To: design team
Subject: kick-off, 16-port LCD KVM console drawer

Server-room staff need one screen, keyboard and touchpad for 16 servers, stored in a single rack unit. We expect to sell 2,000 a year. It is a mid-priced product: cost matters, but not more than a console that works every time.

**Fit.** A 19-inch rack to EIA-310, 1U: hole columns 465.1 mm apart, 450 mm between the posts, 44.45 mm of height. Front and rear posts stand 650 to 750 mm apart. The cabinet door leaves 75 mm in front of the posts. Mass: 18 kg at most.

**Connections.** Each server comes in on an RJ45 plug. We also need two LAN, two serial, one modem and one power-control port, all RJ45; USB, DVI and VGA for a second console; a USB mouse socket at the front; and a C14 mains inlet.

**Use**
- A picture of at least 17 inches.
- The screen leans back at least 10 degrees past upright with other equipment mounted flush above, and stays where it is put.
- The keyboard can be put away while the screen stays in view.
- Typing, or tilting the screen, must not push anything back in.
- The open keyboard bears 100 N from a user leaning on it.
- Stowed, everything stays locked when the rack is moved. One hand releases it, with no more than 15 N.

**Running.** 100 to 240 V, no more than 40 W, in room air of 0 to 40 °C. Mains safety to IEC 62368-1.

**Making.** We have the usual rack-equipment shop: sheet-metal cutting, bending, welding and coating, some machining, assembly and electrical test. Suppliers cover mouldings, castings, extrusions, turned parts, springs, rubber, printed films, circuit boards and catalogue hardware.

# The design

**Two modules in 44 mm**

The keyboard has to go home while the screen stays out, so I need two modules that slide separately, one above the other. Height is the first thing to share out. From the underside up: 1.5 mm of frame, 10 mm of keyboard slide and 1 mm of tray wing, with the deck's top at 17 mm. The shut lid starts at 21 mm, is 21 mm thick and ends at 42. The rear cover tops out at 43.6.

Width is as tight. The frames are 448 mm over their outsides and 445 mm inside. A 19-inch panel is 396 mm wide. If both slide pairs stood upright side by side, they would take 40 mm, and the screen's 3 mm side arms another 6. That leaves 399 mm, or 1.5 mm a side for two lid walls and a hinge arm. So only the screen's slides stand upright (27 x 10). The keyboard's slides (35 x 10) lie flat under the tray's edges. The price is strength: the same slide carries 45 kg a pair upright but only 11 kg flat. I come back to that in the check.

The screen has to clear whatever is mounted above. I aim for 15 degrees of lean. The lid reaches 434 mm from its hinge, which sits 384 mm behind the ears' front face. With 520 mm of travel the hinge stands 136 mm in front. The lid's top back edge then lies at 136 - 434 sin 15° - 10.5 cos 15° = about 13 mm in front of the ears. A slide that opens 500 mm would put it 7 mm behind them. The tray opens 415 mm, which brings the port keys and their lamps out in front of the hinge carrier.

**Holding the screen and the hands**

The level lid weighs on its hinges with about 8 N m: panel 1.8 kg at 197 mm, back 1.3 kg at 204, bezel 0.6 kg at about 240, plus the handle. Two bought friction hinges of 6 N m each give 12 N m, one and a half times that. The drawback is the first lift, which takes 8 + 12 = 20 N m, or some 46 N at the handle. Each hinge bolts through the carrier pan into a 3 mm steel side arm, which takes the torque to the slide.

Hands on the palm rest act about 390 mm in front of the ears, so 100 N tips the frames with 39 N m. That goes through a flat foot of 1.5 mm sheet. I screw a 25 x 6 steel bar, the sill, along the foot beside the slide. For the same width it is (6/1.5)³ = 64 times as stiff as the sheet. The frames are S355 rather than soft drawing steel. The front ears alone would carry the whole drawer as a cantilever, so a channel slides between each frame's foot and lip and screws to the rear post. It covers posts from 643 to 758 mm behind the ears and still overlaps the frame by 50 mm when fully out.

**Locked when home, held when out**

Two side latches would need two hands. A single hook from the lid into the tray would lock the modules to each other but not to the rack. I therefore run a 5 mm pin out of each side of the lid into the frame, both worked by one blade in the handle. The acetal latch moves 7.5 mm. Steel cranks with arms of 33 and 22 mm turn that into 5 mm at each pin. Each pin's spring (0.6 wire, 13 coils) has a rate of about 0.4 N/mm and is squeezed 16.3 mm when drawn, so it pushes 6.6 N. At the blade that is 2 x 6.6 x 22/33 = 8.8 N. The latch runs on two posts 130 mm apart, so a finger off centre can't cock it. On the way home the pins ride up strike plates whose noses slope 22 degrees.

The tray needs no lock of its own. Two lugs at its rear stand behind the carrier, with rubber bumpers between, so a locked screen keeps the tray in.

Out, a sprung pawl on each side of the tray drops in front of a pin in the sill, and a sprung catch on each side of the carrier drops in front of the sill. Both have 3 mm of play. They engage by themselves and need fingers on both sides to let go, so stowing is a two-handed job.

**Cables that follow 520 mm**

A free loop of cable would sag into the tray's path. Each module gets a folding arm of two steel links instead. The screen's links are 285 mm, 570 together, for pivots 545 mm apart at full travel. The tray's are 260 mm, 520 together for 440. The cable is tied to the links 75 mm from each pivot and hangs free round it, so that it bends gently.

**The rear panel**

The box behind is 408 mm wide. With all 22 RJ45 ports in one row the sockets would take 320 mm. Video, USB, switch, inlet and fan need another 121, which makes 441. In two rows the RJ45 blocks take 166 mm and everything fits. The main board narrows beside a bought enclosed 12 V, 50 W supply. I estimate 17 W of heat in the box. At a rise of 15 K that needs 17/(1.2 x 1005 x 15) = 0.9 l/s. A 30 mm fan rated 7 m³/h moves 1.9 l/s in free air.

**Making 2,000 a year**

Most of the drawer is sheet: punched or laser-cut, then bent. Frames, rear brackets and carrier pan are 1.5 mm; lid, deck, the other pans and the sheet covers are 1 mm. Bends have inside radii of one thickness, one and a half on the frames, and I leave 0.15 mm a side for paint where the lid's two halves nest. Threads in 1 mm sheet are clinched standoffs and nuts. There is no room for nuts outside the frames, so some screws thread straight into the frame's 1.5 mm. The rear pan, rear cover and tray pan are galvanised, and the zinc stays bare where the rear gasket has to conduct.

Handle, front trim, hinge covers and button bar have shapes that sheet can't give, so they are moulded in PC-ABS with one degree of draft and walls of 1.6 to 2 mm. Latch, sliders and rollers are acetal because they rub; the rollers are turned. Lock pins are turned from free-cutting steel. Key mats are pressed silicone, and the overlays are die-cut film. Slides, hinges, panel, keyboard, touchpad, supply, fan and sockets are bought.

**Putting it together**

The rear pan is filled first: standoffs, inlet, switch, board, fan, supply. Each frame gets its strike, sill and slides, and is screwed to the pan. The tray goes on its slides complete with keyboard, port board and trim, and the deck closes it. The hinge carrier follows, with its hinges, catches and cable arm. The rear cover goes on over a conductive gasket. The lid is built separately and screwed to the hinge arms. The rear brackets slide in last.

**Check against the brief**

- 1U rack: met. 43.6 mm high in 44.45, body 448 mm wide in 450, ear holes 465.1 mm apart.
- Posts 650 to 750 mm apart: met, 643 to 758.
- 75 mm to the door: met. The trim stands 56 mm in front of the ears. A mouse left plugged in has only about 35 mm for its plug and cable, and a straight plug can need more. That stays open: the buyer has yet to say whether the mouse may be unplugged before the door shuts. If not, it needs a short angled plug.
- Mass under 18 kg: met on estimate, 15.3 kg; to be weighed.
- Ports: missed until the main board is laid out. The sockets are all there, 22 of them RJ45, but the board's video, memory and Ethernet lines still have to be routed, and the model doesn't have them. Function is then to be tested.
- Picture: met, 19 inches against 17, in a 378 x 303 window.
- Lean: met, 15 degrees against 10, with 13 mm to spare, or 10 mm once the catches' play is taken up. The hinge's full 120-degree opening needs free room above.
- Screen stays put: met on torque, 12 against 8 N m; wear to be tested.
- Keyboard away with the screen up: not shown yet. The modules slide separately, but the tray's rollers pass only 0.5 mm under the carrier. The sag of both slide pairs has to be worked out, then tried with the lid raised.
- No creeping in: met, after 3 mm of play.
- 100 N on the keyboard: missed on paper. With a tray of about 4 kg the slides see some 139 N, against 108 N rated lying flat. They must give way to a stronger slide of the same 10 mm, rated for at least 139 N (14.2 kg) a pair lying flat with the load at the palm rest, and then pass a load test before release. No such slide is chosen yet, and the model still has the ones rated 108 N. One wider than 35 mm would need new room beside the sill.
- Locked when stowed: met at rest, with each pin 3.5 mm deep in strike and frame. For a rack on the move it isn't shown: the load of a jolt on pins and lugs is still to be calculated, and the drawer shaken. The pins hold only at home; drawn out, the lid lifts without the release.
- Release with one hand: met, one blade draws both pins. Under 15 N: the springs ask 8.8 N; friction to be tested.
- 100 to 240 V: met, by the supply's rating.
- 40 W: estimated 32.4 W, to be tested.
- 0 to 40 °C: to be tested. Nothing is sealed against dust.
- Mains safety: frames, pan and cover are bonded to earth; to be tested.
- Cost: not costed; parts and labour are to be priced for 2,000 a year before the design is released.

To take the drawer out of the rack, it must be pulled by the front trim. The handle would release the screen, which could then, with the front screws out, run forward and tip the 15 kg drawer out of someone's hands. A 3 x 10 transport screw is therefore parked in the handle's pocket. Before the front screws come out, it moves to the hole behind, 15 mm in front of the ears, where its tip stands 0.5 mm from the latch's edge. The latch then stops after 0.5 of its 7.5 mm, the pins draw back only 0.3 of their 5 mm, and the screen stays locked. The manual puts this step first. Fitting the drawer carries the same risk, so it is packed with the screw in that rear hole, and the screw is parked only once the front screws are in.

design.py (build123d, millimetres) builds the pieces and their assembly, and ends with product, the parts list, where each made piece names the folder of its shop programs. Its other words: bodies: what moves as one, the first standing still; joins: how the copies of a body hold; joints: a tree, each at 0 in the pose drawn; after: joints that move first; holds_by: the pair that keeps a setting, or hand, or load; stops: copies that meet at the end of a range; loops: pins that close a linkage; springs: their two ends; cables: drawn only; order: each copy with the way it comes from, and how far; show: about six seconds of the product at work; stands: false if it is held, hung or bolted down; mounted: what a wall, door or bench holds; comes_out: pulls right out; along: threaded on before the wire is fixed; carries: the load of its use; yearly: how many are made in a year; spec: the ratings, loads, sizes and flows of such a product; tools: tool points with their payload. Part 1 of 3:

FILE: design.py
"""1U dual-rail LCD console drawer with a 16-port KVM-over-IP switch."""
from math import asin, atan, cos, degrees, radians, sin, sqrt, tan

from build123d import *


X, Y, Z, CUT = Vector(1, 0, 0), Vector(0, 1, 0), Vector(0, 0, 1), Mode.SUBTRACT
UP, DOWN = (Align.CENTER, Align.CENTER, Align.MIN), (Align.CENTER, Align.CENTER, Align.MAX)
THIN, THICK, PLATE, HEAVY = 1, 1.5, 2, 3  # sheet gauges; the inside radius of a bend is one thickness, unless it is named
WALL, DRAFT, FILM, PCB = 2, 1, 0.5, 1.6
COAT = 0.15  # room for paint and bending where one channel goes into another
M3, M3_CLEAR, M3_HEAD, STANDOFF_D, PILOT, RIVET_HOLE = 3, 3.6, 5, 4.2, 2.4, 3.1


def seats(way, points):
    """Places of fasteners: z points out of the work."""
    return [Plane(p, z_dir=way).location for p in points]


def both(way, points):
    """The same on the right side and on the left."""
    return seats(way, points) + seats((-way.X, way.Y, way.Z), [(-x, y, z) for x, y, z in points])


def flipped(x, y, z):
    """A piece on the right, and its copy turned over on the left."""
    return [Pos(x, y, z), Pos(-x, y, z) * Rot(0, 180, 0)]


def half(places):
    return places[:len(places) // 2]


# Side frames. The ears are EIA-310 rack 19 1U; y = 0 is their front face.
HEIGHT, BODY, DEPTH = 43.6, 224, 643
EAR, EAR_HOLE_X, EAR_PITCH, EAR_SLOT = 241, 232.55, 15.875, (8, 6.6)
WEB, TOP, LIP, LIP_FROM = BODY - THICK, HEIGHT - THIN, 213.5, 24
FOOT, FOOT_FROM, FRAME_R = 160, 7, 1.5 * THICK
SILL, SILL_X, SILL_Y = (25, 6), 207.7, (12, 312)  # a bar that spreads the open tray's load along the foot
STRIKE_END, STRIKE_HIGH, STRIKE_HOLE = 30, 33, 7
STRIKE_BEND, STRIKE_NOSE, STRIKE_LEAD = 2.5, 11, 22
# Three-member ball slides: 27 x 10 upright for the screen, 35 x 10 flat for the keyboard
SCREEN_W, TRAY_W, RAIL_DEEP, RAIL_T, RAIL_THREAD, RAIL_Z = 27, 35, 10, 1.2, 3, 22
CAP_FROM, SCREEN_OUTER, SCREEN_INNER = 32, (44, 640), (330, 636)
SCREEN_FIX, ACCESS, ACCESS_D = (71, 231, 391, 551, 630), (57, 343, 487), 6.5
SCREEN_TRAVEL, TRAY_TRAVEL = 520, 415  # the raised lid clears the rack's face, and the port keys clear the carrier
TRAY_RAIL_X, TRAY_OUTER, TRAY_INNER, TRAY_FIX, TRAY_HOLD = 177.5, (12, 503), (12, 499), (40, 160, 290, 480), (50, 170, 430, 460, 490)
# Rear box
BOX_FROM, BOX_X, BOX_FLOOR, COVER_FROM = 505, 204, THICK + THIN, 461
RIM, SIDE_RIM, RIM_FIX, GASKET, GASKET_GAP = 10.5, 8, (-190, -95, 0, 95, 190), (7, 0.6), 0.4  # flanges under the cover
RIM_Y, RIM_TOP = (BOX_FROM - 5.5, DEPTH - 6.5), TOP - GASKET_GAP
BOARD_UNDER, BOARD_X, BOARD_NECK, BOARD_Y = THICK + 4, (-162, 72, 140), 602, (527, DEPTH - 2)
BOARD_HOLES = [(-154, 532), (-45, 532), (67, 532), (-156, 609), (-96, 609), (-32, 609), (45, 609), (102, 609)]
BOARD_TOP, PORT_Z = BOARD_UNDER + PCB, 22
JACK_PITCH, JACK_HIGH, JACK_DEEP, PORT_PLAY = 14, 26, 27, 0.25
JACKS = {"Server jack": (4, (-64, -129)), "Network jack": (1, (86,)), "Serial jack": (2, (119,))}
USB_X, USB_SIZE, VIDEO_X, VGA_Z, DVI_Z, VGA_SIZE, DVI_SIZE = 64, (14.5, 15.6), -8, 6.3, 24, (31, 11), (38, 10)
SHELLS, LOCK_PITCH, UNC4 = {VGA_Z: (16.3, 7.9), DVI_Z: (24, 8)}, {VGA_Z: 25, DVI_Z: 32.6}, (2.84, 0.635)  # DE-15 and DVI-D, with 4-40 screw locks
INLET_X, INLET_CUT, ROCKER_X, ROCKER_CUT = 184, (20, 27.5), 156, (13, 25)
EARTH_X, EARTH_Z = 168, 34.5  # low enough for a socket spanner under the pan's flange
BOND_AT, COVER_BOND_AT, STUD_D = (190, 607), (185, 603), 4  # earth studs of frames and cover
FAN_X, FAN, FAN_DEEP, FAN_PITCH, GRILLE, GRILLE_W = -181, 30, 10, 24, (8, 13), 3
SUPPLY, SUPPLY_AT, SUPPLY_HOLES = (99, 82, 30), Pos(141, 553, BOX_FLOOR), (Pos(-29, 0), Pos(26, 0))
VENT_D, VENT_PITCH, VENT_FIELDS = 5, 6.5, ((3, 20), (174.5, 7))  # air inlet: middle and columns
# Rear rack brackets, for posts 643 to 758 behind the ears
REACH_FROM, REACH, REACH_PLAY = 477, 115, 0.2
REACH_X, REACH_Z = (BOX_X + 0.3, WEB - 2.5), TOP / 2
# Cable arms of screen and tray
LINK_L, LINK_W, LINK_HIGH, LINK_BARE, ARM_X, ARM_FRONT, ARM_REAR, PIVOT_D, SHOULDER = (285, 260), 14, 8.5, 72, -130, 469, 494, 5, 1.7
CABLE_D, BUSH_D, BUSH_X, BUSH_RISE, BRACKET_W, BRACKET_PITCH, BRACKET_RISE = 4.5, 12, -135, 9.5, 38, 28, 12.5
TIE, TIE_FROM, TIE_Y, TIE_HOLE, BIGHT = (2.5, 1), 75, 437, 3.2, 19
# Hinge carrier
FACE, LID_T, OPEN, MOST_OPEN = 21, 21, 105, 120  # FACE: height of the shut lid's underside
HINGE_Y, HINGE_Z, HINGE_FOOT, HINGE_FLANGE, HINGE_ARM = 384, FACE + LID_T / 2, 2.5, 3, (3.5, 12, 98)
CARRIER_X, CARRIER_Y, CARRIER_WALL = WEB - RAIL_DEEP - HEAVY - COAT, (371, 459.5), 404
CARRIER_FLOOR, CARRIER_TOP = FACE + THICK, FACE + LID_T - THIN
SIDE_ARM_X, SIDE_ARM_Y, SIDE_ARM_Z, SIDE_ARM_TAIL, CABLE_X, WALL_GAP_X = CARRIER_X + COAT, (332, 506), (11, 39), 31, 72, 25
LEVER_Y, LEVER_Z, LEVER_LOW, LEVER_TOP, LEVER_LIFT, LEVER_STOP, LEVER_SPRING_Z, PRONG = 478, 23, 5, 41.5, 6, 22, 34.5, 3  # the screen's catches
GAP_X, HOOD_END, HOOD_TOP, HOOD_WALL = (-137, 104), 189, 38.5, 1.8  # the button bar lies in the gap between the hinge covers
LAMP_AT, LAMP_CUT = (131, 30), (20, 6)
LEAD_Y, LEAD_NOTCH, CLIP_AT = 396, 4, Pos(90, CARRIER_WALL, 30) * Rot(90, 0, 0)  # the lamp's lead
# Lid, in its own frame: y from the hinge to the handle, z from the face to the back, x to the left
LID_WALLS = 2 * (THIN + COAT)
LID_X, LID_FROM, HEAD_FROM, HEAD_X, HEAD_SIDE, HEAD_TIP = 203 + LID_WALLS, 23, 385, 216, 402, 434
WINDOW, PANEL, PANEL_Y, PANEL_FIX, HINGE_FIX, SIDE_Z = (378, 303), (396, 324, 13), 197, (110, 328), (34, 90), 10
STRIP_X, STRIP_SIZE, STRIP_Y = 196.5, (11, 364), 211
BAR_X, BAR_FROM, BAR_FACE, BAR_WALL = (1 - GAP_X[1], -1 - GAP_X[0]), 2, 2, 1.6
BUTTON_Y, BUTTON_D, BUTTONS = 12.4, 8, [-16.5, *(16.5 + 22.5 * k for k in range(4))]
MENU_X, MENU_Z, MENU_HOLES, SWITCH_H = (-64, 104), 9, (-30, 0, 50, 98), 2.5
PIN_Y, PIN_Z, PIN_D, PIN_FROM, STROKE = 369, 8.5, 5, 109, 5
GROOVE_D, PEG_D, BEARING_D, BEARING_LIP = 4, 2, 6.2, 0.6  # for a DIN 6799 clip, an ISO 8752 spring pin and a clip bearing
CRANK_X, CRANK, CRANK_REACH, CRANK_Z, GUIDE_X, CLIP_T, POST_Y = 113, 22, 33, 12, (140, 170), 0.7, 378
POCKET_X, POCKET_Y, POCKET_Z, BLADE_X, BLADE_Y, LATCH_Z = 68, (388, 415), 6.5, 40, 405, (1.2, 4.2)
TRANSPORT_X, TRANSPORT_Z, TRANSPORT_L = 57, 11.5, 10  # a screw that blocks the latch while the drawer is out of the rack
TONGUE_X, TONGUE_Y, TONGUE_Z, TONGUE_POST = (8, 45), (232, 362), (16.5, 19.5), 248  # it guides the latch from behind the panel
LEDGE_X, LEDGE_Y, LEDGE_W = (128, 190), 380, 14  # they tie the handle to the lid's back
DIMPLE_D, DIMPLE_PITCH, DIMPLE_DEEP = 1.8, 4.5, 0.7
# Keyboard tray
DECK, DECK_X, DECK_END, NOSE_SIDE, NOSE_TIP, TRIM_END = 17, 207, 459, -23, -56, -4
PAN_Z, PAN_X, PAN_Y, WING_X, WING_Z = 3, 158.5, (-30, 459), 199, THICK + RAIL_DEEP + THIN
TAIL_X, CATCH_D, CATCH_HOLE, CATCH_L, CATCH_PLAY = 140, 5, 4.97, 14, 3
LUG_X, LUG_W, LUG_TOP, BUMPER = 184, 40, FACE + 3, (30, 3, 5)  # lugs keep the tray behind the screen
KEYBOARD, KEYBOARD_Y, KEY_PITCH = (324, 140), 153, (17, 20)
PAD_X, PAD_Y, PAD, PAD_FRAME, PAD_BUTTON = -44, 56, (58, 42), (74, 66), 15
REST_X, REST_Y = 167, (-8, -26, 76)
OVERLAY, OVERLAY_Y, PORT_KEY, PORT_KEY_Y, LED_D, LENS_D = (318, 37), 248, (7, 5), 238, 3, 3.5
PORTS = [-98 + 11 * k for k in range(16)]
PORT_LEDS, STATUS_LEDS = [(x, y) for y in (251, 258) for x in PORTS], [(x, 251) for x in (100, 112, 124, 140)]
PORT_BOARD_X, PORT_BOARD_Y, PORT_BOARD_Z = (-116, 150), (229, 300), PAN_Z + 6
PORT_HOLES = [*((x, 268) for x in (-110, -48, 16, 80, 144)), (-110, 236), (80, 236)]
ROLLER_D, ROLLER_W, ROLLER_Y, AXLE_D, AXLE_L = 12, 5, 3, 2.8, 2.5
ROLLER_Z = FACE - FILM - ROLLER_D / 2
SLIDER_X, SLIDER_Y, SLIDER_PAD, RELEASE = 182.5, 216, (11, 24), 3
PAWL_ARM, PAWL_REACH, CATCH_X, CATCH_Y, LANCE_Y, LANCE, RETURN_L = 11, 29.5, 202.5, 26, 260, (3, 3.5), 12.5
MOUSE_X, MOUSE_Z, MOUSE_PITCH, SCOOP_X, SCOOP_Y, SCOOP_Z = 147, 11, 28, 106, -36, 12

# What follows from these sizes
LEAN = radians(OPEN - 90)
UPWARD, BACKWARD = Vector(0, sin(LEAN), cos(LEAN)), Vector(0, cos(LEAN), -sin(LEAN))
LID = Plane(Vector(0, HINGE_Y, HINGE_Z) - BACKWARD * LID_T / 2, x_dir=-X, z_dir=BACKWARD).location
LOCK_Y, LOCK_Z, CRANK_Y, SWING = HINGE_Y - PIN_Y, FACE + PIN_Z, PIN_Y + CRANK, degrees(atan(STROKE / 2 / CRANK))
PULL = STROKE * CRANK_REACH / CRANK
PIN_PEG, LATCH_PEG = (CRANK_X + STROKE / 2, PIN_Y), (CRANK_X - CRANK_REACH, CRANK_Y - PULL / 2)
CLIP_X, SPRING_X = GUIDE_X[1] - THIN / 2 - CLIP_T, GUIDE_X[0] + THIN / 2 + BEARING_LIP
PAWL_X, PAWL_Y, PAWL_Z = SLIDER_X + PAWL_ARM, CATCH_Y + TRAY_TRAVEL - PAWL_REACH, WING_Z + SHOULDER / 2
PAWL_SWING, RETURN_Z = degrees(atan(RELEASE / 2 / PAWL_ARM)), (WING_Z + DECK - THIN) / 2
LEVER_X, ARM_FLOORS, STACK = SIDE_ARM_X - SHOULDER / 2, (CARRIER_FLOOR, PAN_Z + THIN), SHOULDER - 0.1
FOLDS = [degrees(asin((ARM_REAR - ARM_FRONT) / 2 / link)) for link in LINK_L]
# Front pivot, elbow and rear pivot of each arm, on the sheet that the rivet is set in
PIVOTS = [[Vector(ARM_X, ARM_FRONT, z), Vector(ARM_X + link * cos(radians(fold)), (ARM_FRONT + ARM_REAR) / 2, z + STACK), Vector(ARM_X, ARM_REAR, z + 2 * STACK)]
          for link, fold, z in zip(LINK_L, FOLDS, ARM_FLOORS)]
LINKS = [[Pos(front + 0.1 * Z) * Rot(0, 0, fold), Pos(elbow + 0.1 * Z) * Rot(0, 0, 180 - fold)] for (front, elbow, _), fold in zip(PIVOTS, FOLDS)]
TIES_X = [(TIE_FROM, link / 2, link - TIE_FROM) for link in LINK_L]
NOSE, HEAD = (DECK_X, NOSE_SIDE, NOSE_TIP), (HEAD_X, HEAD_SIDE, HEAD_TIP)


def bow(arc, x):
    """y at x of an arc given as half width, y at its ends, y in the middle."""
    wide, end, tip = arc
    r = (wide**2 + (tip - end) ** 2) / (2 * (tip - end))
    return tip - r + r * sqrt(1 - (x / r) ** 2)


MOUSE_TURN = degrees(atan(bow(NOSE, MOUSE_X + 0.5) - bow(NOSE, MOUSE_X - 0.5)))
MOUSE = Pos(MOUSE_X, bow(NOSE, MOUSE_X) + 0.1, MOUSE_Z) * Rot(0, 0, MOUSE_TURN) * Rot(90 + DRAFT, 0, 0)
LAMP = Pos(LAMP_AT[0], CARRIER_Y[0], CARRIER_FLOOR) * Rot(90 - DRAFT, 0, 0) * Pos(0, LAMP_AT[1] - CARRIER_FLOOR)


def rear(x, z):
    """A place on the rear panel: z points out of it, y up."""
    return Plane((x, DEPTH, z), x_dir=-X, z_dir=Y).location


SCREEN_RAILS = [Pos(s * WEB, 0, RAIL_Z) * Rot(0, -s * 90, 0) for s in (1, -1)]
TRAY_RAILS = [Pos(s * TRAY_RAIL_X, 0, THICK) for s in (1, -1)]
SLIDE_SCREWS = both(X, [(BODY, y, RAIL_Z) for y in SCREEN_FIX])
FOOT_SCREWS = both(-Z, [(TRAY_RAIL_X, y, 0) for y in TRAY_FIX])
SILL_SCREWS = both(-Z, [(x, y, 0) for x, y in ((200, 17), (200, 40), (200, 80), (213, 140), (200, 300))])
STRIKE_SCREWS = both(-X, [(WEB - PLATE, 23, RAIL_Z + dz) for dz in (-11, 11)])
BOX_SCREWS = both(-Z, [(196, y, 0) for y in (520, 634)])
RIM_SCREWS = seats(Z, [(x, y, HEIGHT) for y in RIM_Y for x in RIM_FIX])
LIP_SCREWS = both(Z, [(217.5, 470, HEIGHT)])
BONDS = both(Z, [(*BOND_AT, BOX_FLOOR)]) + seats(-Z, [(*COVER_BOND_AT, TOP)])
SCREW_LOCKS = [rear(VIDEO_X + s * pitch / 2, BOARD_TOP + z) for z, pitch in LOCK_PITCH.items() for s in (1, -1)]
SUPPLY_SCREWS = [SUPPLY_AT * p * Pos(0, 0, -THIN) * Rot(180, 0, 0) for p in SUPPLY_HOLES]
FAN_SCREWS = [rear(FAN_X + s * FAN_PITCH / 2, PORT_Z - s * FAN_PITCH / 2) for s in (1, -1)]
BOARD_SCREWS = seats(Z, [(x, y, BOARD_TOP) for x, y in BOARD_HOLES])
BRACKET_SCREWS = seats(-Y, [(BUSH_X + s * BRACKET_PITCH / 2, BOX_FROM - THICK, z + BRACKET_RISE) for z in ARM_FLOORS for s in (1, -1)])
BUSHES = seats(-Y, [(BUSH_X, BOX_FROM, z + BUSH_RISE) for z in ARM_FLOORS])
ARM_RIVETS = seats(Z, PIVOTS[0] + PIVOTS[1])
FLOOR_TIES = [Pos(BUSH_X, TIE_Y, z) * Rot(0, 0, 90) for z in ARM_FLOORS]
LEVER_SCREWS = both(-X, [(SIDE_ARM_X, y, LEVER_Z) for y in (LEVER_Y, LEVER_Y + LEVER_STOP)])
RAIL_SCREWS = both(X, [(WEB - RAIL_DEEP + RAIL_T, y, RAIL_Z) for y in ACCESS[1:]])
FLANGE_SCREWS = both(-X, [(CARRIER_X - THICK - HINGE_FLANGE, y, 33) for y in (400, 452)])
HINGE_SCREWS = both(-Z, [(x, HINGE_Y, FACE) for x in (166, 183)])
HOOD_SCREWS = both(-Z, [(145, y, FACE) for y in (379, 395)])
CARRIER_SCREWS = both(Z, [(145, y, CARRIER_TOP + THIN) for y in (412, 450)])
LID_SCREWS = both(X, [(LID_X, y, SIDE_Z) for y in HINGE_FIX])
PANEL_SCREWS = both(X, [(LID_X, y, SIDE_Z) for y in PANEL_FIX])
HANDLE_SCREWS = seats(-Z, [*((x, bow(HEAD, x) - inset, 0) for x, inset in ((-81, 8), (0, 5), (81, 8))), *((x, 393, 0) for x in (-208, 208))])
LEDGE_SCREWS = both(Z, [(x, LEDGE_Y, LID_T) for x in LEDGE_X])
POST_SCREW = seats(-Z, [(0, POST_Y, 0)])
CRANK_SCREWS = both(-Z, [(CRANK_X, CRANK_Y, CRANK_Z - 0.7)])
TRANSPORT_HOLES = seats(Z, [(TRANSPORT_X, LATCH_PEG[1] + 12 + dy, TRANSPORT_Z) for dy in (0, PULL + 2)])  # the first blocks the latch's plate, the second parks the screw clear of it
BAR_SCREWS = seats(Z, [(x, BUTTON_Y, LID_T) for x in (BAR_X[0] + 10, BAR_X[1] - 10)])
MENU_SCREWS = seats(Z, [(x, BUTTON_Y, MENU_Z + PCB) for x in MENU_HOLES])
WING_SCREWS = both(Z, [(TRAY_RAIL_X, y, WING_Z) for y in TRAY_HOLD])
KEYBOARD_SCREWS = both(-Z, [(140, KEYBOARD_Y + dy, PAN_Z) for dy in (-55, 55)])
PAD_SCREWS = seats(Z, [(PAD_X + dx, PAD_Y - 8, PAN_Z + 9) for dx in (-42, 42)])
PORT_SCREWS = seats(Z, [(x, y, PORT_BOARD_Z + PCB) for x, y in PORT_HOLES])
PAWL_PIVOTS = both(Z, [(PAWL_X, PAWL_Y, WING_Z)])
DECK_SCREWS = both(Z, [(150, 430, DECK)]) + both(-Z, [(150, 430, PAN_Z)])
NOSE_SCREWS = both(Z, [(198, -14, DECK), (70, -20, DECK)])
TRIM_SCREWS = both(-Z, [(115, -20, PAN_Z), (25, -20, PAN_Z)])
MOUSE_SCREWS = [MOUSE * Pos(s * MOUSE_PITCH / 2, 0) for s in (1, -1)]


# Features, for use inside a BuildPart
def block(xs, ys, zs, mode=Mode.ADD):
    with Locations(Vector(*(sum(r) / 2 for r in (xs, ys, zs)))):
        Box(*(abs(b - a) for a, b in (xs, ys, zs)), mode=mode)


def bore(places, d, depth, under=0):
    with Locations(*[p * Pos(0, 0, -under) for p in places]):
        Cylinder(d / 2, depth, align=DOWN, mode=CUT)


def sink(places, t):
    """Countersunk holes for M3 small-head screws."""
    with Locations(*places):
        Cone(M3_CLEAR / 2, M3_HEAD / 2, (M3_HEAD - M3_CLEAR) / 2, align=DOWN, mode=CUT)
    bore(places, M3_CLEAR, t)


def bent(plane, t, path, span, r=None):
    """Sheet bent along a centre line in the plane, over a span along the plane's axis."""
    at, *points = map(Vector, path)
    with BuildSketch(plane) as section:
        with BuildLine():
            for corner, after in zip(points, points[1:]):
                into, out = (corner - at).normalized(), (after - corner).normalized()
                setback = ((r or t) + t / 2) * tan(radians(into.get_angle(out)) / 2)
                Line(at, corner - into * setback)
                at = TangentArc(corner - into * setback, corner + out * setback, tangent=into) @ 1
            Line(at, points[-1])
        trace(line_width=t)
    way = Vector(*map(abs, plane.z_dir))
    extrude(section.sketch.moved(Location(way * min(span))), amount=max(span) - min(span), dir=way)


def tapered(shape, start, end, taper=DRAFT, mode=Mode.ADD):
    """A sketch at height start, drawn in toward height end."""
    body = extrude(shape, amount=abs(end - start), taper=taper, mode=Mode.PRIVATE)
    add((body if end > start else body.mirror(Plane.XY)).moved(Pos(0, 0, start)), mode=mode)


def boss(places, d, start, end, mode=Mode.ADD):
    """Drafted posts or pins along z, d across at their free end."""
    root = d + 2 * abs(end - start) * sin(radians(DRAFT * 0.6))
    with Locations(*[(p.position.X, p.position.Y, (start + end) / 2) for p in places]):
        Cone(*((root / 2, d / 2) if end > start else (d / 2, root / 2)), abs(end - start), mode=mode)


def plan(xs, ys, r=0, inset=0):
    with BuildSketch() as sketch:
        with Locations((sum(xs) / 2, sum(ys) / 2)):
            Rectangle(abs(xs[1] - xs[0]) - 2 * inset, ys[1] - ys[0] - 2 * inset)
        if r:
            fillet(sketch.vertices(), r)
    return sketch.sketch


def bowed(arc, back, inset=0):
    """The plan of a bowed front, from the arc to a straight back."""
    wide, way = arc[0] - inset, 1 if arc[2] > back else -1
    end, tip, back = bow(arc, wide) - way * inset, arc[2] - way * inset, back + way * inset
    with BuildSketch() as sketch:
        with BuildLine():
            Polyline((-way * wide, end), (-way * wide, back), (way * wide, back), (way * wide, end))
            ThreePointArc((way * wide, end), (0, tip), (-way * wide, end))
        make_face()
    return sketch.sketch

def dimples(arc, xs, zs):
    """Staggered rows of dimples in a bowed front."""
    spots = [(x + k % 2 * DIMPLE_PITCH / 2 * (1 if x > 0 else -1), z) for k, z in enumerate(zs) for x in xs]
    way = 1 if arc[2] > arc[1] else -1
    bore(seats(Y * way, [(x, bow(arc, x) + way, z) for x, z in spots]), DIMPLE_D, 1 + DIMPLE_DEEP)


def eased(body, end, r=0.6):
    """A core with its lowest (0) or highest (-1) edges rounded."""
    with BuildPart(mode=Mode.PRIVATE) as core:
        add(body)
        fillet(core.edges().group_by(Axis.Z)[end], r)
    return core.part


def about(middle, size):
    return middle - size / 2, middle + size / 2


# Frame and rear box
def rack_slots(ear):
    """EIA-310 rack 19 1U, in an ear whose front face is this plane."""
    with BuildSketch(ear) as slots:
        with Locations((EAR_HOLE_X, 0)), GridLocations(0, EAR_PITCH, 1, 3):
            SlotOverall(*EAR_SLOT)
    extrude(slots.sketch, amount=-THICK, mode=CUT)

def make_side_frame(side=1):
    """The rack leaves no room for nuts, so the screws of web and lip take three turns in the sheet itself, which match a screw's strength."""
    x, m, bend = BODY - THICK / 2, THICK / 2, FRAME_R + THICK
    with BuildPart() as frame:
        bent(Plane.XY, THICK, [(EAR, m), (x, m), (x, FOOT_FROM)], (0, HEIGHT), FRAME_R)
        fillet(frame.edges().filter_by(Axis.Y).group_by(Axis.X)[-1], 2)
        for zs in ((0, bend + 1), (TOP - bend - 1, HEIGHT)):
            block((WEB, BODY), (bend + 0.5, FOOT_FROM), zs, CUT)  # bend reliefs
        block((WEB, BODY), (FOOT_FROM, LIP_FROM), (bend, TOP - bend - 1))
        bent(Plane.XZ, THICK, [(FOOT, m), (x, m), (x, RAIL_Z)], (FOOT_FROM, DEPTH), FRAME_R)
        bent(Plane.XZ, THICK, [(LIP, TOP - m), (x, TOP - m), (x, RAIL_Z)], (LIP_FROM, DEPTH), FRAME_R)
        rack_slots(Plane.XZ.shift_origin((0, 0, HEIGHT / 2)))
        bore(seats(X, [(BODY, y, RAIL_Z) for y in ACCESS]), ACCESS_D, THICK)
        bore(seats(X, [(BODY, LOCK_Y, LOCK_Z)]), STRIKE_HOLE, THICK)
        sink(half(SLIDE_SCREWS) + half(FOOT_SCREWS) + half(SILL_SCREWS) + half(BOX_SCREWS), THICK)
        bore(BONDS[:1], STUD_D, THICK, THIN)
        bore(half(STRIKE_SCREWS), M3, THICK, PLATE)
        bore(half(LIP_SCREWS), M3, THICK, THIN)
    return frame.part if side > 0 else frame.part.mirror(Plane.YZ)


def make_rear_bracket():
    """Screwed to a rear post, it slides between the frame's foot and lip and carries up and down. One piece serves both sides"""
    x, z, y = REACH_X[0] + THICK / 2, REACH_Z - 1.5 * THICK - REACH_PLAY, DEPTH + THICK / 2
    with BuildPart() as bracket:
        bent(Plane.XZ, THICK, [(REACH_X[1], -z), (x, -z), (x, z), (REACH_X[1], z)], (REACH_FROM, DEPTH - 4))
        bent(Plane.XY, THICK, [(x, REACH_FROM), (x, y), (EAR, y)], about(0, 2 * z - 3 * THICK))
        block((x + 3 * THICK, EAR), about(y, THICK), about(0, TOP))
        fillet(bracket.edges().filter_by(Axis.Y).group_by(Axis.X)[-1], 2)
        rack_slots(Plane.XZ.offset(-DEPTH))
    return bracket.part


def make_sill():
    with BuildPart() as sill:
        block(about(0, SILL[0]), SILL_Y, about(0, SILL[1]))
        bore([Pos(p.position.X - SILL_X, p.position.Y, SILL[1] / 2) for p in half(SILL_SCREWS)], M3, SILL[1])
        bore([Pos(CATCH_X - SILL_X, CATCH_Y, SILL[1] / 2)], CATCH_HOLE, SILL[1])
    return sill.part


def make_strike():
    """Its greased nose reaches past the lock pin's tip and leads it in to the hole. One piece serves both sides."""
    x, lead = -PLATE / 2, radians(STRIKE_LEAD)
    with BuildPart() as strike:
        bent(Plane.XY, PLATE, [(x, STRIKE_END), (x, STRIKE_BEND), (x + STRIKE_NOSE * sin(lead), STRIKE_BEND - STRIKE_NOSE * cos(lead))], about(0, STRIKE_HIGH))
        bore(seats(X, [(0, LOCK_Y, s * (LOCK_Z - RAIL_Z)) for s in (1, -1)]), STRIKE_HOLE, PLATE)
        sink([Pos(-WEB, 0, -RAIL_Z) * p for p in half(STRIKE_SCREWS)], PLATE)
    return strike.part


def d_shell(size, outset=0):
    with BuildSketch() as shell:
        Trapezoid(size[0] + 2 * outset, size[1] + 2 * outset, 80, rotation=180)
        fillet(shell.vertices(), 2 + outset)
    return shell.sketch


def make_rear_pan():
    """Its four walls end in flanges for the cover's gasket."""
    m, flat = THIN / 2, BOX_X - 2 * THIN
    x, front, back, low, high = BOX_X - m, BOX_FROM + m, DEPTH - m, THICK + m, RIM_TOP - m
    with BuildPart() as pan:
        bent(Plane.YZ, THIN, [(BOX_FROM - RIM, high), (front, high), (front, low), (back, low), (back, high), (DEPTH - THIN - RIM, high)], (-flat, flat))
        bent(Plane.XZ, THIN, [(-BOX_X - SIDE_RIM, high), (-x, high), (-x, low), (x, low), (x, high), (BOX_X + SIDE_RIM, high)], (BOX_FROM + 2 * THIN, DEPTH - 2 * THIN))
        ports = [(x, n * JACK_PITCH + 3, JACK_HIGH) for n, xs in JACKS.values() for x in xs] + [(USB_X, *USB_SIZE)]
        cuts = [(x, BOARD_TOP + h / 2, w + 2 * PORT_PLAY, h + 2 * PORT_PLAY) for x, w, h in ports] + [(INLET_X, PORT_Z, *INLET_CUT), (ROCKER_X, PORT_Z, *ROCKER_CUT)]
        for x, z, w, h in cuts:
            block(about(x, w), (DEPTH - THIN, DEPTH), about(z, h), CUT)
        for z, size in SHELLS.items():
            extrude(rear(VIDEO_X, BOARD_TOP + z) * d_shell(size, PORT_PLAY), amount=THIN, dir=-Y, mode=CUT)
        with BuildSketch(Plane(rear(FAN_X, PORT_Z))):
            for r in GRILLE:
                end = degrees((GRILLE_W + 2) / 2 / r) * 1.2
                for k in range(4):
                    SlotArc(Edge.make_circle(r, start_angle=90 * k - 45 + end, end_angle=90 * k + 45 - end), GRILLE_W)
        extrude(amount=-THIN, mode=CUT)
        for x, columns in VENT_FIELDS:
            with Locations(Plane.XZ.offset(-BOX_FROM) * Pos(x, PORT_Z)), GridLocations(VENT_PITCH, VENT_PITCH, columns, 5):
                Cylinder(VENT_D / 2, THIN, align=DOWN, mode=CUT)
        bore(BUSHES, BUSH_D, THIN)
        bore([rear(EARTH_X, EARTH_Z), *BONDS[:2]], STUD_D + 0.5, THIN)
        bore(SCREW_LOCKS, RIVET_HOLE, THIN)
        bore(FAN_SCREWS, M3_CLEAR, THIN)
        bore(BOARD_SCREWS, STANDOFF_D, 10)
        sink(SUPPLY_SCREWS, THIN)
        bore(BOX_SCREWS + BRACKET_SCREWS, STANDOFF_D, THIN, THICK)
        bore(RIM_SCREWS, STANDOFF_D, THIN, HEIGHT - RIM_TOP)
    return pan.part


def make_rear_cover():
    with BuildPart() as cover:
        block((-BODY, BODY), (COVER_FROM, DEPTH), (TOP, HEIGHT))
        sink(RIM_SCREWS + LIP_SCREWS, THIN)
        bore(BONDS[2:], STUD_D, THIN)
    return cover.part


def make_main_board():
    with BuildPart() as board:
        with BuildSketch() as outline:
            add(plan(BOARD_X[:2], BOARD_Y))
            add(plan(BOARD_X[1:], (BOARD_NECK, BOARD_Y[1])))
            fillet(outline.vertices(), 2)
            with Locations(*BOARD_HOLES):
                Circle(1.6, mode=CUT)
        extrude(amount=PCB)
    return board.part


def make_arm_bracket():
    """About an arm's rear pivot. Its two ears stand astride the cable's bush."""
    x, y, rise = BUSH_X - ARM_X, BOX_FROM - ARM_REAR, BRACKET_RISE - 2 * STACK - 0.1
    with BuildPart() as bracket:
        bent(Plane.YZ, THICK, [(-8, THICK / 2), (y - THICK / 2, THICK / 2), (y - THICK / 2, rise + 5)], about(x, BRACKET_W))
        block(about(x, BUSH_D + 5), (y - 3 * THICK, y), (0, rise + 5), CUT)
        bore(seats(Y, [(x + s * BRACKET_PITCH / 2, y, rise) for s in (1, -1)]), M3_CLEAR, THICK)
        bore([Pos(0, 0, THICK)], PIVOT_D + 0.2, THICK)
    return bracket.part


TIE_LEG = LINK_W / 2 + THICK - CABLE_D  # from the link's middle to the inside of a tie


def make_arm_link(arm=0):
    """Its flange stiffens it, and the cable is tied against it through three slots."""
    long, y = LINK_L[arm], -LINK_W / 2 - 1.5 * THICK
    with BuildPart() as link:
        with BuildSketch():
            with Locations((long / 2, 0)):
                SlotCenterToCenter(long, LINK_W)
            with Locations(*[(x, THICK / 2 - TIE_LEG) for x in TIES_X[arm]]):
                Rectangle(TIE[0] + 0.5, THICK, mode=CUT)
        extrude(amount=THICK)
        bent(Plane.YZ, THICK, [(-LINK_W / 2 + 1, THICK / 2), (y, THICK / 2), (y, LINK_HIGH)], (LINK_BARE, long - LINK_BARE))
        bore([Pos(0, 0, THICK)], PIVOT_D + 0.2, THICK)
        bore([Pos(long, 0, THICK)], RIVET_HOLE, THICK)
    return link.part


def arm_seat(arm, t):
    """The tab of a moving floor that takes an arm's front pivot, and the holes for the cable's tie."""
    z = ARM_FLOORS[arm]
    block(about(ARM_X, 20), (TIE_Y, ARM_FRONT + 8), (z - t, z))
    bore([Pos(PIVOTS[arm][0])], RIVET_HOLE, t)
    bore([FLOOR_TIES[arm] * Pos(0, s * (CABLE_D + TIE[1]) / 2) for s in (1, -1)], TIE_HOLE, t)


# Hinge carrier
def make_carrier_pan():
    x, y, z = CARRIER_X - THICK / 2, CARRIER_WALL + THICK / 2, FACE + THICK / 2
    with BuildPart() as pan:
        bent(Plane.XZ, THICK, [(-x, CARRIER_TOP), (-x, z), (x, z), (x, CARRIER_TOP)], CARRIER_Y)
        block(GAP_X, (CARRIER_Y[0], CARRIER_WALL + 3 * THICK), (FACE, CARRIER_FLOOR), CUT)
        bent(Plane.YZ, THICK, [(y, CARRIER_TOP), (y, z), (y + 10, z)], (GAP_X[0] + 3, GAP_X[1] - 3))
        arm_seat(0, THICK)
        for s in (1, -1):  # prongs seat the catches' springs
            block(about(s * x, THICK), about(CARRIER_Y[1], 2 * PRONG), about(LEVER_SPRING_Z, THICK))
        block(about(WALL_GAP_X, 16), (CARRIER_WALL, CARRIER_WALL + 3 * THICK), (FACE, CARRIER_TOP), CUT)  # for the screen's cable
        bore(FLANGE_SCREWS, M3_CLEAR, THICK, HINGE_FLANGE)
        bore(CARRIER_SCREWS, STANDOFF_D, LID_T)
        sink(HOOD_SCREWS + HINGE_SCREWS, THICK)
    return pan.part


def make_carrier_cover():
    with BuildPart() as cover:
        block((-CARRIER_X, CARRIER_X), (CARRIER_WALL, CARRIER_Y[1] - 2), (CARRIER_TOP, CARRIER_TOP + THIN))
        sink(CARRIER_SCREWS, THIN)
    return cover.part


def make_side_arm():
    with BuildPart() as arm:
        block(about(0, HEAVY), SIDE_ARM_Y, SIDE_ARM_Z)
        block(about(0, HEAVY), (CARRIER_Y[1] - 0.5, SIDE_ARM_Y[1]), (SIDE_ARM_TAIL, SIDE_ARM_Z[1]), CUT)
        fillet(arm.edges().filter_by(Axis.X), 2)
        bore(seats(X, [(HEAVY / 2, p.position.Y, p.position.Z) for p in half(RAIL_SCREWS) + half(FLANGE_SCREWS) + half(LEVER_SCREWS)]), M3, HEAVY)
    return arm.part


def make_screen_catch():
    """About its pivot. Its ramp rides along the sill; right out, its end, an arc about the pivot, drops in front of it. A finger draws the tab to let go"""
    low, top, seat = LEVER_LOW - LEVER_Z, LEVER_TOP - LEVER_Z, CARRIER_Y[1] + RETURN_L - LEVER_Y
    end = SILL_Y[0] + SCREEN_TRAVEL - CATCH_PLAY - LEVER_Y
    with BuildPart() as catch:
        with BuildSketch(Plane.YZ) as outline:
            Polygon((seat, -6), (12, -8), (end - 6, low), (end + 5, low), (end + 5, -10), (28, 6.5), (-1.5, 6.5), (-1.5, top), (seat - 6, top), (seat - 6, top - 3.5), (seat, top - 3.5), align=None)
            fillet(outline.vertices().group_by(Axis.Y)[-1], 1.5)
            Circle(Vector(end, THICK + SILL[1] - LEVER_Z).length, mode=Mode.INTERSECT)
            with Locations((seat, LEVER_SPRING_Z - LEVER_Z)):
                Rectangle(2 * PRONG, THICK)
            with PolarLocations(LEVER_STOP, 1, -LEVER_LIFT / 2):
                SlotCenterToCenter(LEVER_STOP * radians(LEVER_LIFT), PIVOT_D + 0.2, rotation=90, mode=CUT)
            Circle(PIVOT_D / 2 + 0.1, mode=CUT)
        extrude(amount=THICK / 2, both=True)
    return catch.part


def hood(side, inset):
    """The solid of a hinge cover; set in, it runs out of the open outer end."""
    lean = (HOOD_TOP - CARRIER_FLOOR) * sin(radians(DRAFT))
    front, back, top = CARRIER_Y[0] + inset, CARRIER_WALL - 1 - inset, HOOD_TOP - inset
    with BuildPart() as body:
        with BuildSketch(Plane.YZ) as section:
            Polygon((front, CARRIER_FLOOR), (back, CARRIER_FLOOR), (back - lean, top), (front + lean, top), align=None)
            fillet(section.vertices().group_by(Axis.Y)[-1], 4 - inset)
        extrude(amount=side * BODY)
        tapered(plan((GAP_X[side > 0], side * (HOOD_END + 3 * inset)), (0, DEPTH), inset=inset), CARRIER_FLOOR, top, mode=Mode.INTERSECT)
    return body.part


def make_hinge_cover(side=1):
    screws = [p for p in HOOD_SCREWS if side * p.position.X > 0]
    with BuildPart() as cover:
        add(hood(side, 0))
        add(eased(hood(side, HOOD_WALL), -1), mode=CUT)
        boss(screws, 5.6, HOOD_TOP - HOOD_WALL, CARRIER_FLOOR)
        boss(screws, PILOT - 0.1, CARRIER_FLOOR, HOOD_TOP - HOOD_WALL, CUT)
        if side > 0:
            block(about(LAMP_AT[0], LAMP_CUT[0]), about(CARRIER_Y[0], 5), about(LAMP_AT[1], LAMP_CUT[1]), CUT)
            block(about(GAP_X[1], 6), about(LEAD_Y, LEAD_NOTCH), about(CARRIER_FLOOR, 6), CUT)
    return cover.part


# Lid
def lid_side_holes():
    with Locations(*[Plane((s * (LID_X - THIN), 219, SIDE_Z), x_dir=Y, z_dir=X).location for s in (1, -1)]):
        with GridLocations(40, 7, 5, 2):
            Box(36, 2.5, 3 * THIN, mode=CUT)  # vents


def make_bezel():
    x, m = LID_X - THIN / 2, THIN / 2
    with BuildPart() as bezel:
        bent(Plane.XZ, THIN, [(-x, LID_T), (-x, m), (x, m), (x, LID_T)], (LID_FROM + 2 * THIN, HEAD_FROM - 1.5))
        bent(Plane.YZ, THIN, [(LID_FROM + m, LID_T - THIN), (LID_FROM + m, m), (LID_FROM + 10, m)], about(0, PANEL[0]))
        block(about(0, 2 * LID_X - 6), (HEAD_FROM - 5, HEAD_FROM), (0, THIN))
        extrude(bowed(HEAD, HEAD_FROM), amount=THIN, dir=Z)
        block(about(0, WINDOW[0]), about(PANEL_Y, WINDOW[1]), (0, THIN), CUT)
        block(about(-CABLE_X, 14), (LID_FROM, LID_FROM + THIN), (10, LID_T), CUT)
        lid_side_holes()
        bore(both(X, [(LID_X, PIN_Y, PIN_Z)]), BEARING_D, THIN)
        sink(LID_SCREWS + PANEL_SCREWS + HANDLE_SCREWS + POST_SCREW, THIN)
    return bezel.part

def make_lid_back():
    x, z = LID_X - 1.5 * THIN - COAT, LID_T - THIN / 2
    with BuildPart() as back:
        bent(Plane.XZ, THIN, [(-x, 2.5), (-x, z), (x, z), (x, 2.5)], (LID_FROM, HEAD_FROM))
        block(BAR_X, (BAR_FROM, LID_FROM), (LID_T - THIN, LID_T))
        block((-LID_X, LID_X), about(PIN_Y, BEARING_D + 3), (0, PIN_Z + 4.5), CUT)
        lid_side_holes()
        bore(LID_SCREWS + PANEL_SCREWS, M3_CLEAR, THIN, THIN + COAT)
        bore([Pos(0, y, LID_T) for y in (POST_Y, TONGUE_POST)], STANDOFF_D, THIN)
        sink(BAR_SCREWS + LEDGE_SCREWS, THIN)
    return back.part


def make_glide_strip():
    with BuildPart() as strip:
        extrude(plan(about(0, STRIP_SIZE[0]), about(0, STRIP_SIZE[1]), 1), amount=FILM)
    return strip.part

def bar_body(inset):
    with BuildPart() as body:
        tapered(plan(BAR_X, (BAR_FROM, LID_FROM - 0.2), 2.5 - inset, inset), LID_T - THIN, BAR_FACE + inset)
    return body.part


def bar_notch():
    with BuildPart() as notch:
        tapered(plan((-CABLE_X - 10, -CABLE_X + 34), (BAR_FROM - 3, LID_FROM + 3)), LID_T - THIN, 10, 4)
    return notch.part


def make_button_bar():
    floor = BAR_FACE + BAR_WALL
    with BuildPart() as bar:
        add(bar_body(0))
        add([eased(bar_body(BAR_WALL), 0), bar_notch()], mode=CUT)
        boss(BAR_SCREWS, 5.6, floor, LID_T - THIN)
        boss(BAR_SCREWS, PILOT - 0.1, LID_T - THIN, floor + 2, CUT)
        boss(MENU_SCREWS, 4.6, floor, MENU_Z)
        boss(MENU_SCREWS, 1.7, MENU_Z, floor - 0.4, CUT)
        bore(seats(Z, [(x, BUTTON_Y, floor) for x in BUTTONS]), BUTTON_D + 0.6, BAR_WALL)
    return bar.part


def make_bar_overlay():
    with BuildPart() as overlay:
        with BuildSketch():
            add(plan(BAR_X, (BAR_FROM, LID_FROM - 0.2), 1.5, 0.6))
            with Locations(*[(x, BUTTON_Y) for x in BUTTONS]):
                Circle(BUTTON_D / 2 + 0.3, mode=CUT)
        extrude(amount=FILM)
    return overlay.part


def keypad(keys, cap, rise, room, holes=()):
    """A silicone mat on two skirts; its top is z = 0 and the board lies room below. A pip under each key reaches the switch."""
    with BuildPart() as mat:
        xs = keys[0] - 7, keys[-1] + 7
        block(xs, about(0, 13), (-room, 0))
        block(xs, about(0, 10.6), (-room, -0.6), CUT)
        with Locations(*[(x, 0) for x in keys]):
            add(extrude(cap, amount=rise, mode=Mode.PRIVATE))
        fillet(mat.edges().group_by(Axis.Z)[-1], 0.6)
        with Locations(*[(x, 0, 0) for x in keys]):
            Cylinder(1.5, room - SWITCH_H - 0.3, align=DOWN)
        if holes:
            bore([Pos(x, 0) for x in holes], 5, 0.6)
    return mat.part


def make_menu_keypad():
    return keypad(BUTTONS, plan(about(0, BUTTON_D), about(0, BUTTON_D)) & Circle(BUTTON_D / 2), BAR_FACE + BAR_WALL - 0.3, MENU_Z - BAR_FACE - BAR_WALL, MENU_HOLES[1:3])


def make_menu_board():
    with BuildPart() as board:
        with BuildSketch():
            add(plan(MENU_X, about(0, 16), 1))
            with Locations(*[(x, 0) for x in MENU_HOLES]):
                Circle(1.2, mode=CUT)
        extrude(amount=PCB)
    return board.part


def handle_body(inset):
    """The handle's solid; set in, it opens toward the screen."""
    with BuildSketch() as outline:
        add(bowed(HEAD, HEAD_FROM, inset))
        if inset:
            add(plan(about(0, 2 * LID_X - 8), (HEAD_FROM - 6, HEAD_FROM + 8), inset=inset))
    with BuildPart() as body:
        tapered(outline.sketch, THIN, LID_T - inset)
    return body.part


def pocket(outset):
    with BuildPart() as body:
        tapered(plan((-POCKET_X, POCKET_X), POCKET_Y, 5 + outset, -outset), LID_T - (0.5 if outset else 0), POCKET_Z - outset)
    return body.part


def make_handle():
    roof = LID_T - WALL
    with BuildPart() as handle:
        add(handle_body(0))
        fillet(handle.edges().filter_by(Plane.XY).group_by(Axis.Z)[-1].sort_by(Axis.Y)[1:], 1.5)
        add(eased(handle_body(WALL), -1, 0.5), mode=CUT)
        add(pocket(WALL))
        add(pocket(0), mode=CUT)
        block(about(0, 2 * BLADE_X + 2), (BLADE_Y - 1.6, BLADE_Y + PULL + 1.6), (POCKET_Z - WALL, POCKET_Z), CUT)
        boss(TRANSPORT_HOLES, 6, POCKET_Z, TRANSPORT_Z)
        boss(TRANSPORT_HOLES, PILOT - 0.1, TRANSPORT_Z, POCKET_Z - WALL, CUT)
        for p in LEDGE_SCREWS:
            block(about(p.position.X, LEDGE_W), (LEDGE_Y - 4.5, HEAD_FROM + 3), (roof - THIN, LID_T - THIN))
        boss(LEDGE_SCREWS, 5.8, roof - THIN, CRANK_Z)
        boss(LEDGE_SCREWS, PILOT - 0.1, CRANK_Z, LID_T - THIN, CUT)
        boss(HANDLE_SCREWS, 6.4, roof, THIN)
        boss(HANDLE_SCREWS, PILOT - 0.1, THIN, roof - 0.5, CUT)
        boss(CRANK_SCREWS, 7.6, roof, CRANK_Z + THICK + 0.1)
        boss(CRANK_SCREWS, 6, CRANK_Z + THICK + 0.1, CRANK_Z - 0.2)
        boss(CRANK_SCREWS, PILOT - 0.1, CRANK_Z - 0.2, roof, CUT)
        dimples(HEAD, [s * (104 + DIMPLE_PITCH * k) for s in (1, -1) for k in range(23)], (6, 11, 16))
    return handle.part


def under_tongue():
    """The panel's room under the latch's tongue."""
    lean = (TONGUE_Z[0] - LATCH_Z[0]) * tan(radians(DRAFT))
    with BuildPart() as room:
        with BuildSketch(Plane.YZ):
            Polygon((TONGUE_Y[0] - 5, LATCH_Z[0]), (TONGUE_Y[1] + lean, LATCH_Z[0]), (TONGUE_Y[1], TONGUE_Z[0]), (TONGUE_Y[0] - 5, TONGUE_Z[0]), align=None)
        extrude(amount=TONGUE_X[1] + 5, both=True)
    return room.part


def make_release_latch():
    """It runs on two posts far apart, so that a finger off centre can't cock it. The pins' springs return it."""
    (tip, root), riser = TONGUE_X, TONGUE_Y[1] + 3.3
    with BuildPart() as latch:
        with BuildSketch() as tongue:
            Polygon((tip, TONGUE_Y[0]), (root, TONGUE_Y[1] - 5), (root, riser), (-root, riser), (-root, TONGUE_Y[1] - 5), (-tip, TONGUE_Y[0]), align=None)
        tapered(tongue.sketch, LATCH_Z[0], TONGUE_Z[1])
        add(under_tongue(), mode=CUT)
        with BuildSketch(Plane.XY.offset(LATCH_Z[0])) as plate:
            add(plan(about(0, 2 * LATCH_PEG[0] + 12), (TONGUE_Y[1] + 2, LATCH_PEG[1] + 10)))
            add(plan(about(0, 2 * BLADE_X + 12), (LATCH_PEG[1], BLADE_Y + 6)))
            fillet(plate.vertices(), 2)
        extrude(plate.sketch, amount=LATCH_Z[1] - LATCH_Z[0])
        with BuildSketch() as slots:
            with Locations(*[(0, y - PULL / 2) for y in (POST_Y, TONGUE_POST)]):
                SlotCenterToCenter(PULL, STANDOFF_D + 0.3, rotation=90)
        extrude(slots.sketch, amount=LID_T, mode=CUT)
        tapered(plan((-BLADE_X, BLADE_X), about(BLADE_Y, 2.6), 0.8), LATCH_Z[1], LID_T - 1)
        pegs = both(Z, [(*LATCH_PEG, 0)])
        boss(pegs, 6, LATCH_Z[1], CRANK_Z - 0.6)
        boss(pegs, 4, CRANK_Z - 0.6, CRANK_Z + 2.5)
        boss(pegs, 2, LATCH_Z[0], CRANK_Z - 3, CUT)
    return latch.part


def make_crank():
    with BuildPart() as crank:
        with BuildSketch():
            for turn, reach, peg in ((180, CRANK_REACH, 4), (270, CRANK, PEG_D)):
                with PolarLocations(reach / 2, 1, turn):
                    SlotCenterToCenter(reach, 11)
                with PolarLocations(reach, 1, turn):
                    SlotCenterToCenter(1.2, peg + 0.25, mode=CUT)
            Circle(3.15, mode=CUT)
        extrude(amount=THICK / 2, both=True)
    return crank.part


def make_lock_pin():
    """Along z, from its inner end. It runs greased in acetal bearings in the bezel's wall and the guide's inner wall; its clip stops on the outer one."""
    with BuildPart() as pin:
        Cylinder(PIN_D / 2, BODY - PIN_FROM, align=UP)
        fillet(pin.edges().sort_by(Axis.Z)[-1], 2)
        chamfer(pin.edges().sort_by(Axis.Z)[0], 0.4)
        with Locations((0, 0, CLIP_X - PIN_FROM)):
            Cylinder(PIN_D / 2, CLIP_T + 0.05, align=UP, mode=CUT)
            Cylinder(GROOVE_D / 2, CLIP_T + 0.05, align=UP)
        bore(seats(X, [(PIN_D, 0, PIN_PEG[0] - PIN_FROM)]), PEG_D, 2 * PIN_D)
    return pin.part


def make_pin_guide():
    x, z = (GUIDE_X[1] - GUIDE_X[0]) / 2, 1.5 * THIN
    with BuildPart() as guide:
        bent(Plane.XZ, THIN, [(-x, PIN_Z + 5.5), (-x, z), (x, z), (x, PIN_Z + 5.5)], about(0, 14))
        bore(seats(X, [(x + THIN, 0, PIN_Z)]), BEARING_D, 2 * (x + THIN))
    return guide.part


def coil(outer, wire, length):
    with BuildPart() as spring:
        Cylinder(outer / 2, length, align=UP)
        Cylinder(outer / 2 - wire, length, align=UP, mode=CUT)
    return spring.part


PIN_SPRING, RETURN_SPRING = (6.6, 0.6, CLIP_X - SPRING_X), (3.2, 0.45, RETURN_L)


def make_pin_spring():
    return coil(*PIN_SPRING)


# Keyboard tray
def port_panel_holes(z, t, lamp_d):
    with Locations(*[(x, PORT_KEY_Y, z) for x in PORTS]):
        Box(PORT_KEY[0] + 0.6, PORT_KEY[1] + 0.6, t, align=DOWN, mode=CUT)
    bore([Pos(x, y, z) for x, y in PORT_LEDS + STATUS_LEDS], lamp_d, t)


def pad_plan(inset):
    """The outline of the touchpad's frame, bowed round the buttons."""
    back = PAD_Y + PAD[1] / 2 + 3
    return bowed((PAD_FRAME[0] / 2, back - PAD_FRAME[1] + 3, back - PAD_FRAME[1] - 2), back, inset).moved(Pos(PAD_X, 0))


def make_deck():
    x, z, under = DECK_X - THIN / 2, DECK - THIN / 2, (DECK - THIN, DECK)
    with BuildPart() as deck:
        bent(Plane.XZ, THIN, [(-x, 9), (-x, z), (x, z), (x, 9)], (TRIM_END + 1.5, DECK_END))
        block(about(0, 2 * DECK_X - 6), (TRIM_END, 0), under)
        extrude(bowed(NOSE, TRIM_END).moved(Pos(0, 0, DECK)), amount=THIN, dir=-Z)
        for s in (1, -1):
            y = DECK_END + BUMPER[1] + 1.5 * THIN
            bent(Plane.YZ, THIN, [(y - 10, z), (y, z), (y, LUG_TOP)], about(s * LUG_X, LUG_W))
            block(about(s * STRIP_X, ROLLER_W + 1), about(ROLLER_Y, ROLLER_D + 0.4), under, CUT)
            block(about(s * SLIDER_X, SLIDER_PAD[0] + 0.5), about(SLIDER_Y - RELEASE / 2, SLIDER_PAD[1] + RELEASE + 0.2), under, CUT)
        block(about(0, KEYBOARD[0]), about(KEYBOARD_Y, KEYBOARD[1]), under, CUT)
        extrude(pad_plan(1.5).moved(Pos(0, 0, DECK)), amount=THIN, dir=-Z, mode=CUT)
        port_panel_holes(DECK, THIN, LED_D)
        sink(half(DECK_SCREWS) + NOSE_SCREWS, THIN)
    return deck.part


def make_tray_pan():
    x, low, high = PAN_X - THIN / 2, PAN_Z + THIN / 2, WING_Z - THIN / 2
    with BuildPart() as pan:
        bent(Plane.XZ, THIN, [(-WING_X, high), (-x, high), (-x, low), (x, low), (x, high), (WING_X, high)], TRAY_INNER)
        block((-TAIL_X, TAIL_X), (PAN_Y[1], TRAY_INNER[1]), (PAN_Z, PAN_Z + THIN), CUT)  # two tails stiffen the rails to their ends
        arm_seat(1, THIN)
        block(about(0, 2 * PAN_X - 4 * THIN), (PAN_Y[0], TRAY_INNER[0]), (PAN_Z, PAN_Z + THIN))
        for s in (1, -1):  # lances seat the return springs
            block(about(s * SLIDER_X, LANCE[0]), (LANCE_Y - LANCE[1], LANCE_Y), (WING_Z - THIN, WING_Z), CUT)
            block(about(s * SLIDER_X, LANCE[0]), about(LANCE_Y, THIN), (high, high + LANCE[1]))
        bore(WING_SCREWS, M3_CLEAR, THIN)
        bore(PAD_SCREWS + PORT_SCREWS, STANDOFF_D, DECK)
        bore(PAWL_PIVOTS, RIVET_HOLE, THIN)
        sink(KEYBOARD_SCREWS + TRIM_SCREWS + DECK_SCREWS[2:], THIN)
    return pan.part


def trim_body(inset):
    with BuildPart() as body:
        tapered(bowed(NOSE, TRIM_END, inset), DECK - THIN, PAN_Z + THIN + inset)
        with BuildPart(mode=CUT):  # finger scoop
            for z, x, y in ((PAN_Z + THIN, SCOOP_X + 2 * inset, SCOOP_Y), (SCOOP_Z + inset, SCOOP_X - 12 + inset / 2, SCOOP_Y - 1)):
                with BuildSketch(Plane.XY.offset(z)):
                    add(plan((-x, x), (NOSE_TIP - 5, y + inset)))
            loft()
    return body.part


def mouse_window():
    with BuildPart() as window:
        block(about(MOUSE_X - 0.3, 16.4), about(bow(NOSE, MOUSE_X) + 1, 9), about(MOUSE_Z, 7.2))
    return window.part


MOUSE_NOTCH = about(MOUSE_X - 2, 8), about(TRIM_END - WALL / 2, 2 * WALL), (MOUSE_Z - 2, DECK)  # for the socket's lead
CRADLES = [(s * STRIP_X + d * (ROLLER_W / 2 + 1.5), ROLLER_Y) for s in (1, -1) for d in (1, -1)]


def make_front_trim():
    top, floor = DECK - THIN, PAN_Z + THIN + WALL
    with BuildPart() as trim:
        add(trim_body(0))
        for x, y in CRADLES:
            tapered(plan(about(x, 2.2), (TRIM_END - 1.5, y + 6)), top, PAN_Z + THIN)
            block(about(x, 3), about(y, AXLE_D + 0.3), (ROLLER_Z - AXLE_D / 2 - 0.05, top), CUT)
        add([trim_body(WALL), mouse_window()], mode=CUT)
        block(*MOUSE_NOTCH, CUT)
        boss(NOSE_SCREWS, 5.6, floor, top)
        boss(NOSE_SCREWS, PILOT - 0.1, top, floor, CUT)
        boss(TRIM_SCREWS, 5.6, floor, top - 2)
        boss(TRIM_SCREWS, PILOT - 0.1, PAN_Z + THIN, top - 3.5, CUT)
        xs = [s * (110 + DIMPLE_PITCH * k) for s in (1, -1) for k in range(21)]
        dimples(NOSE, [x for x in xs if abs(x + 1 - MOUSE_X) > 20], (7.5, 10.5, 13.5))
        sink([p * Pos(0, 0, -0.15) for p in MOUSE_SCREWS], WALL + 0.5)
        bore(MOUSE_SCREWS, M3_HEAD, 0.65, -0.5)
    return trim.part
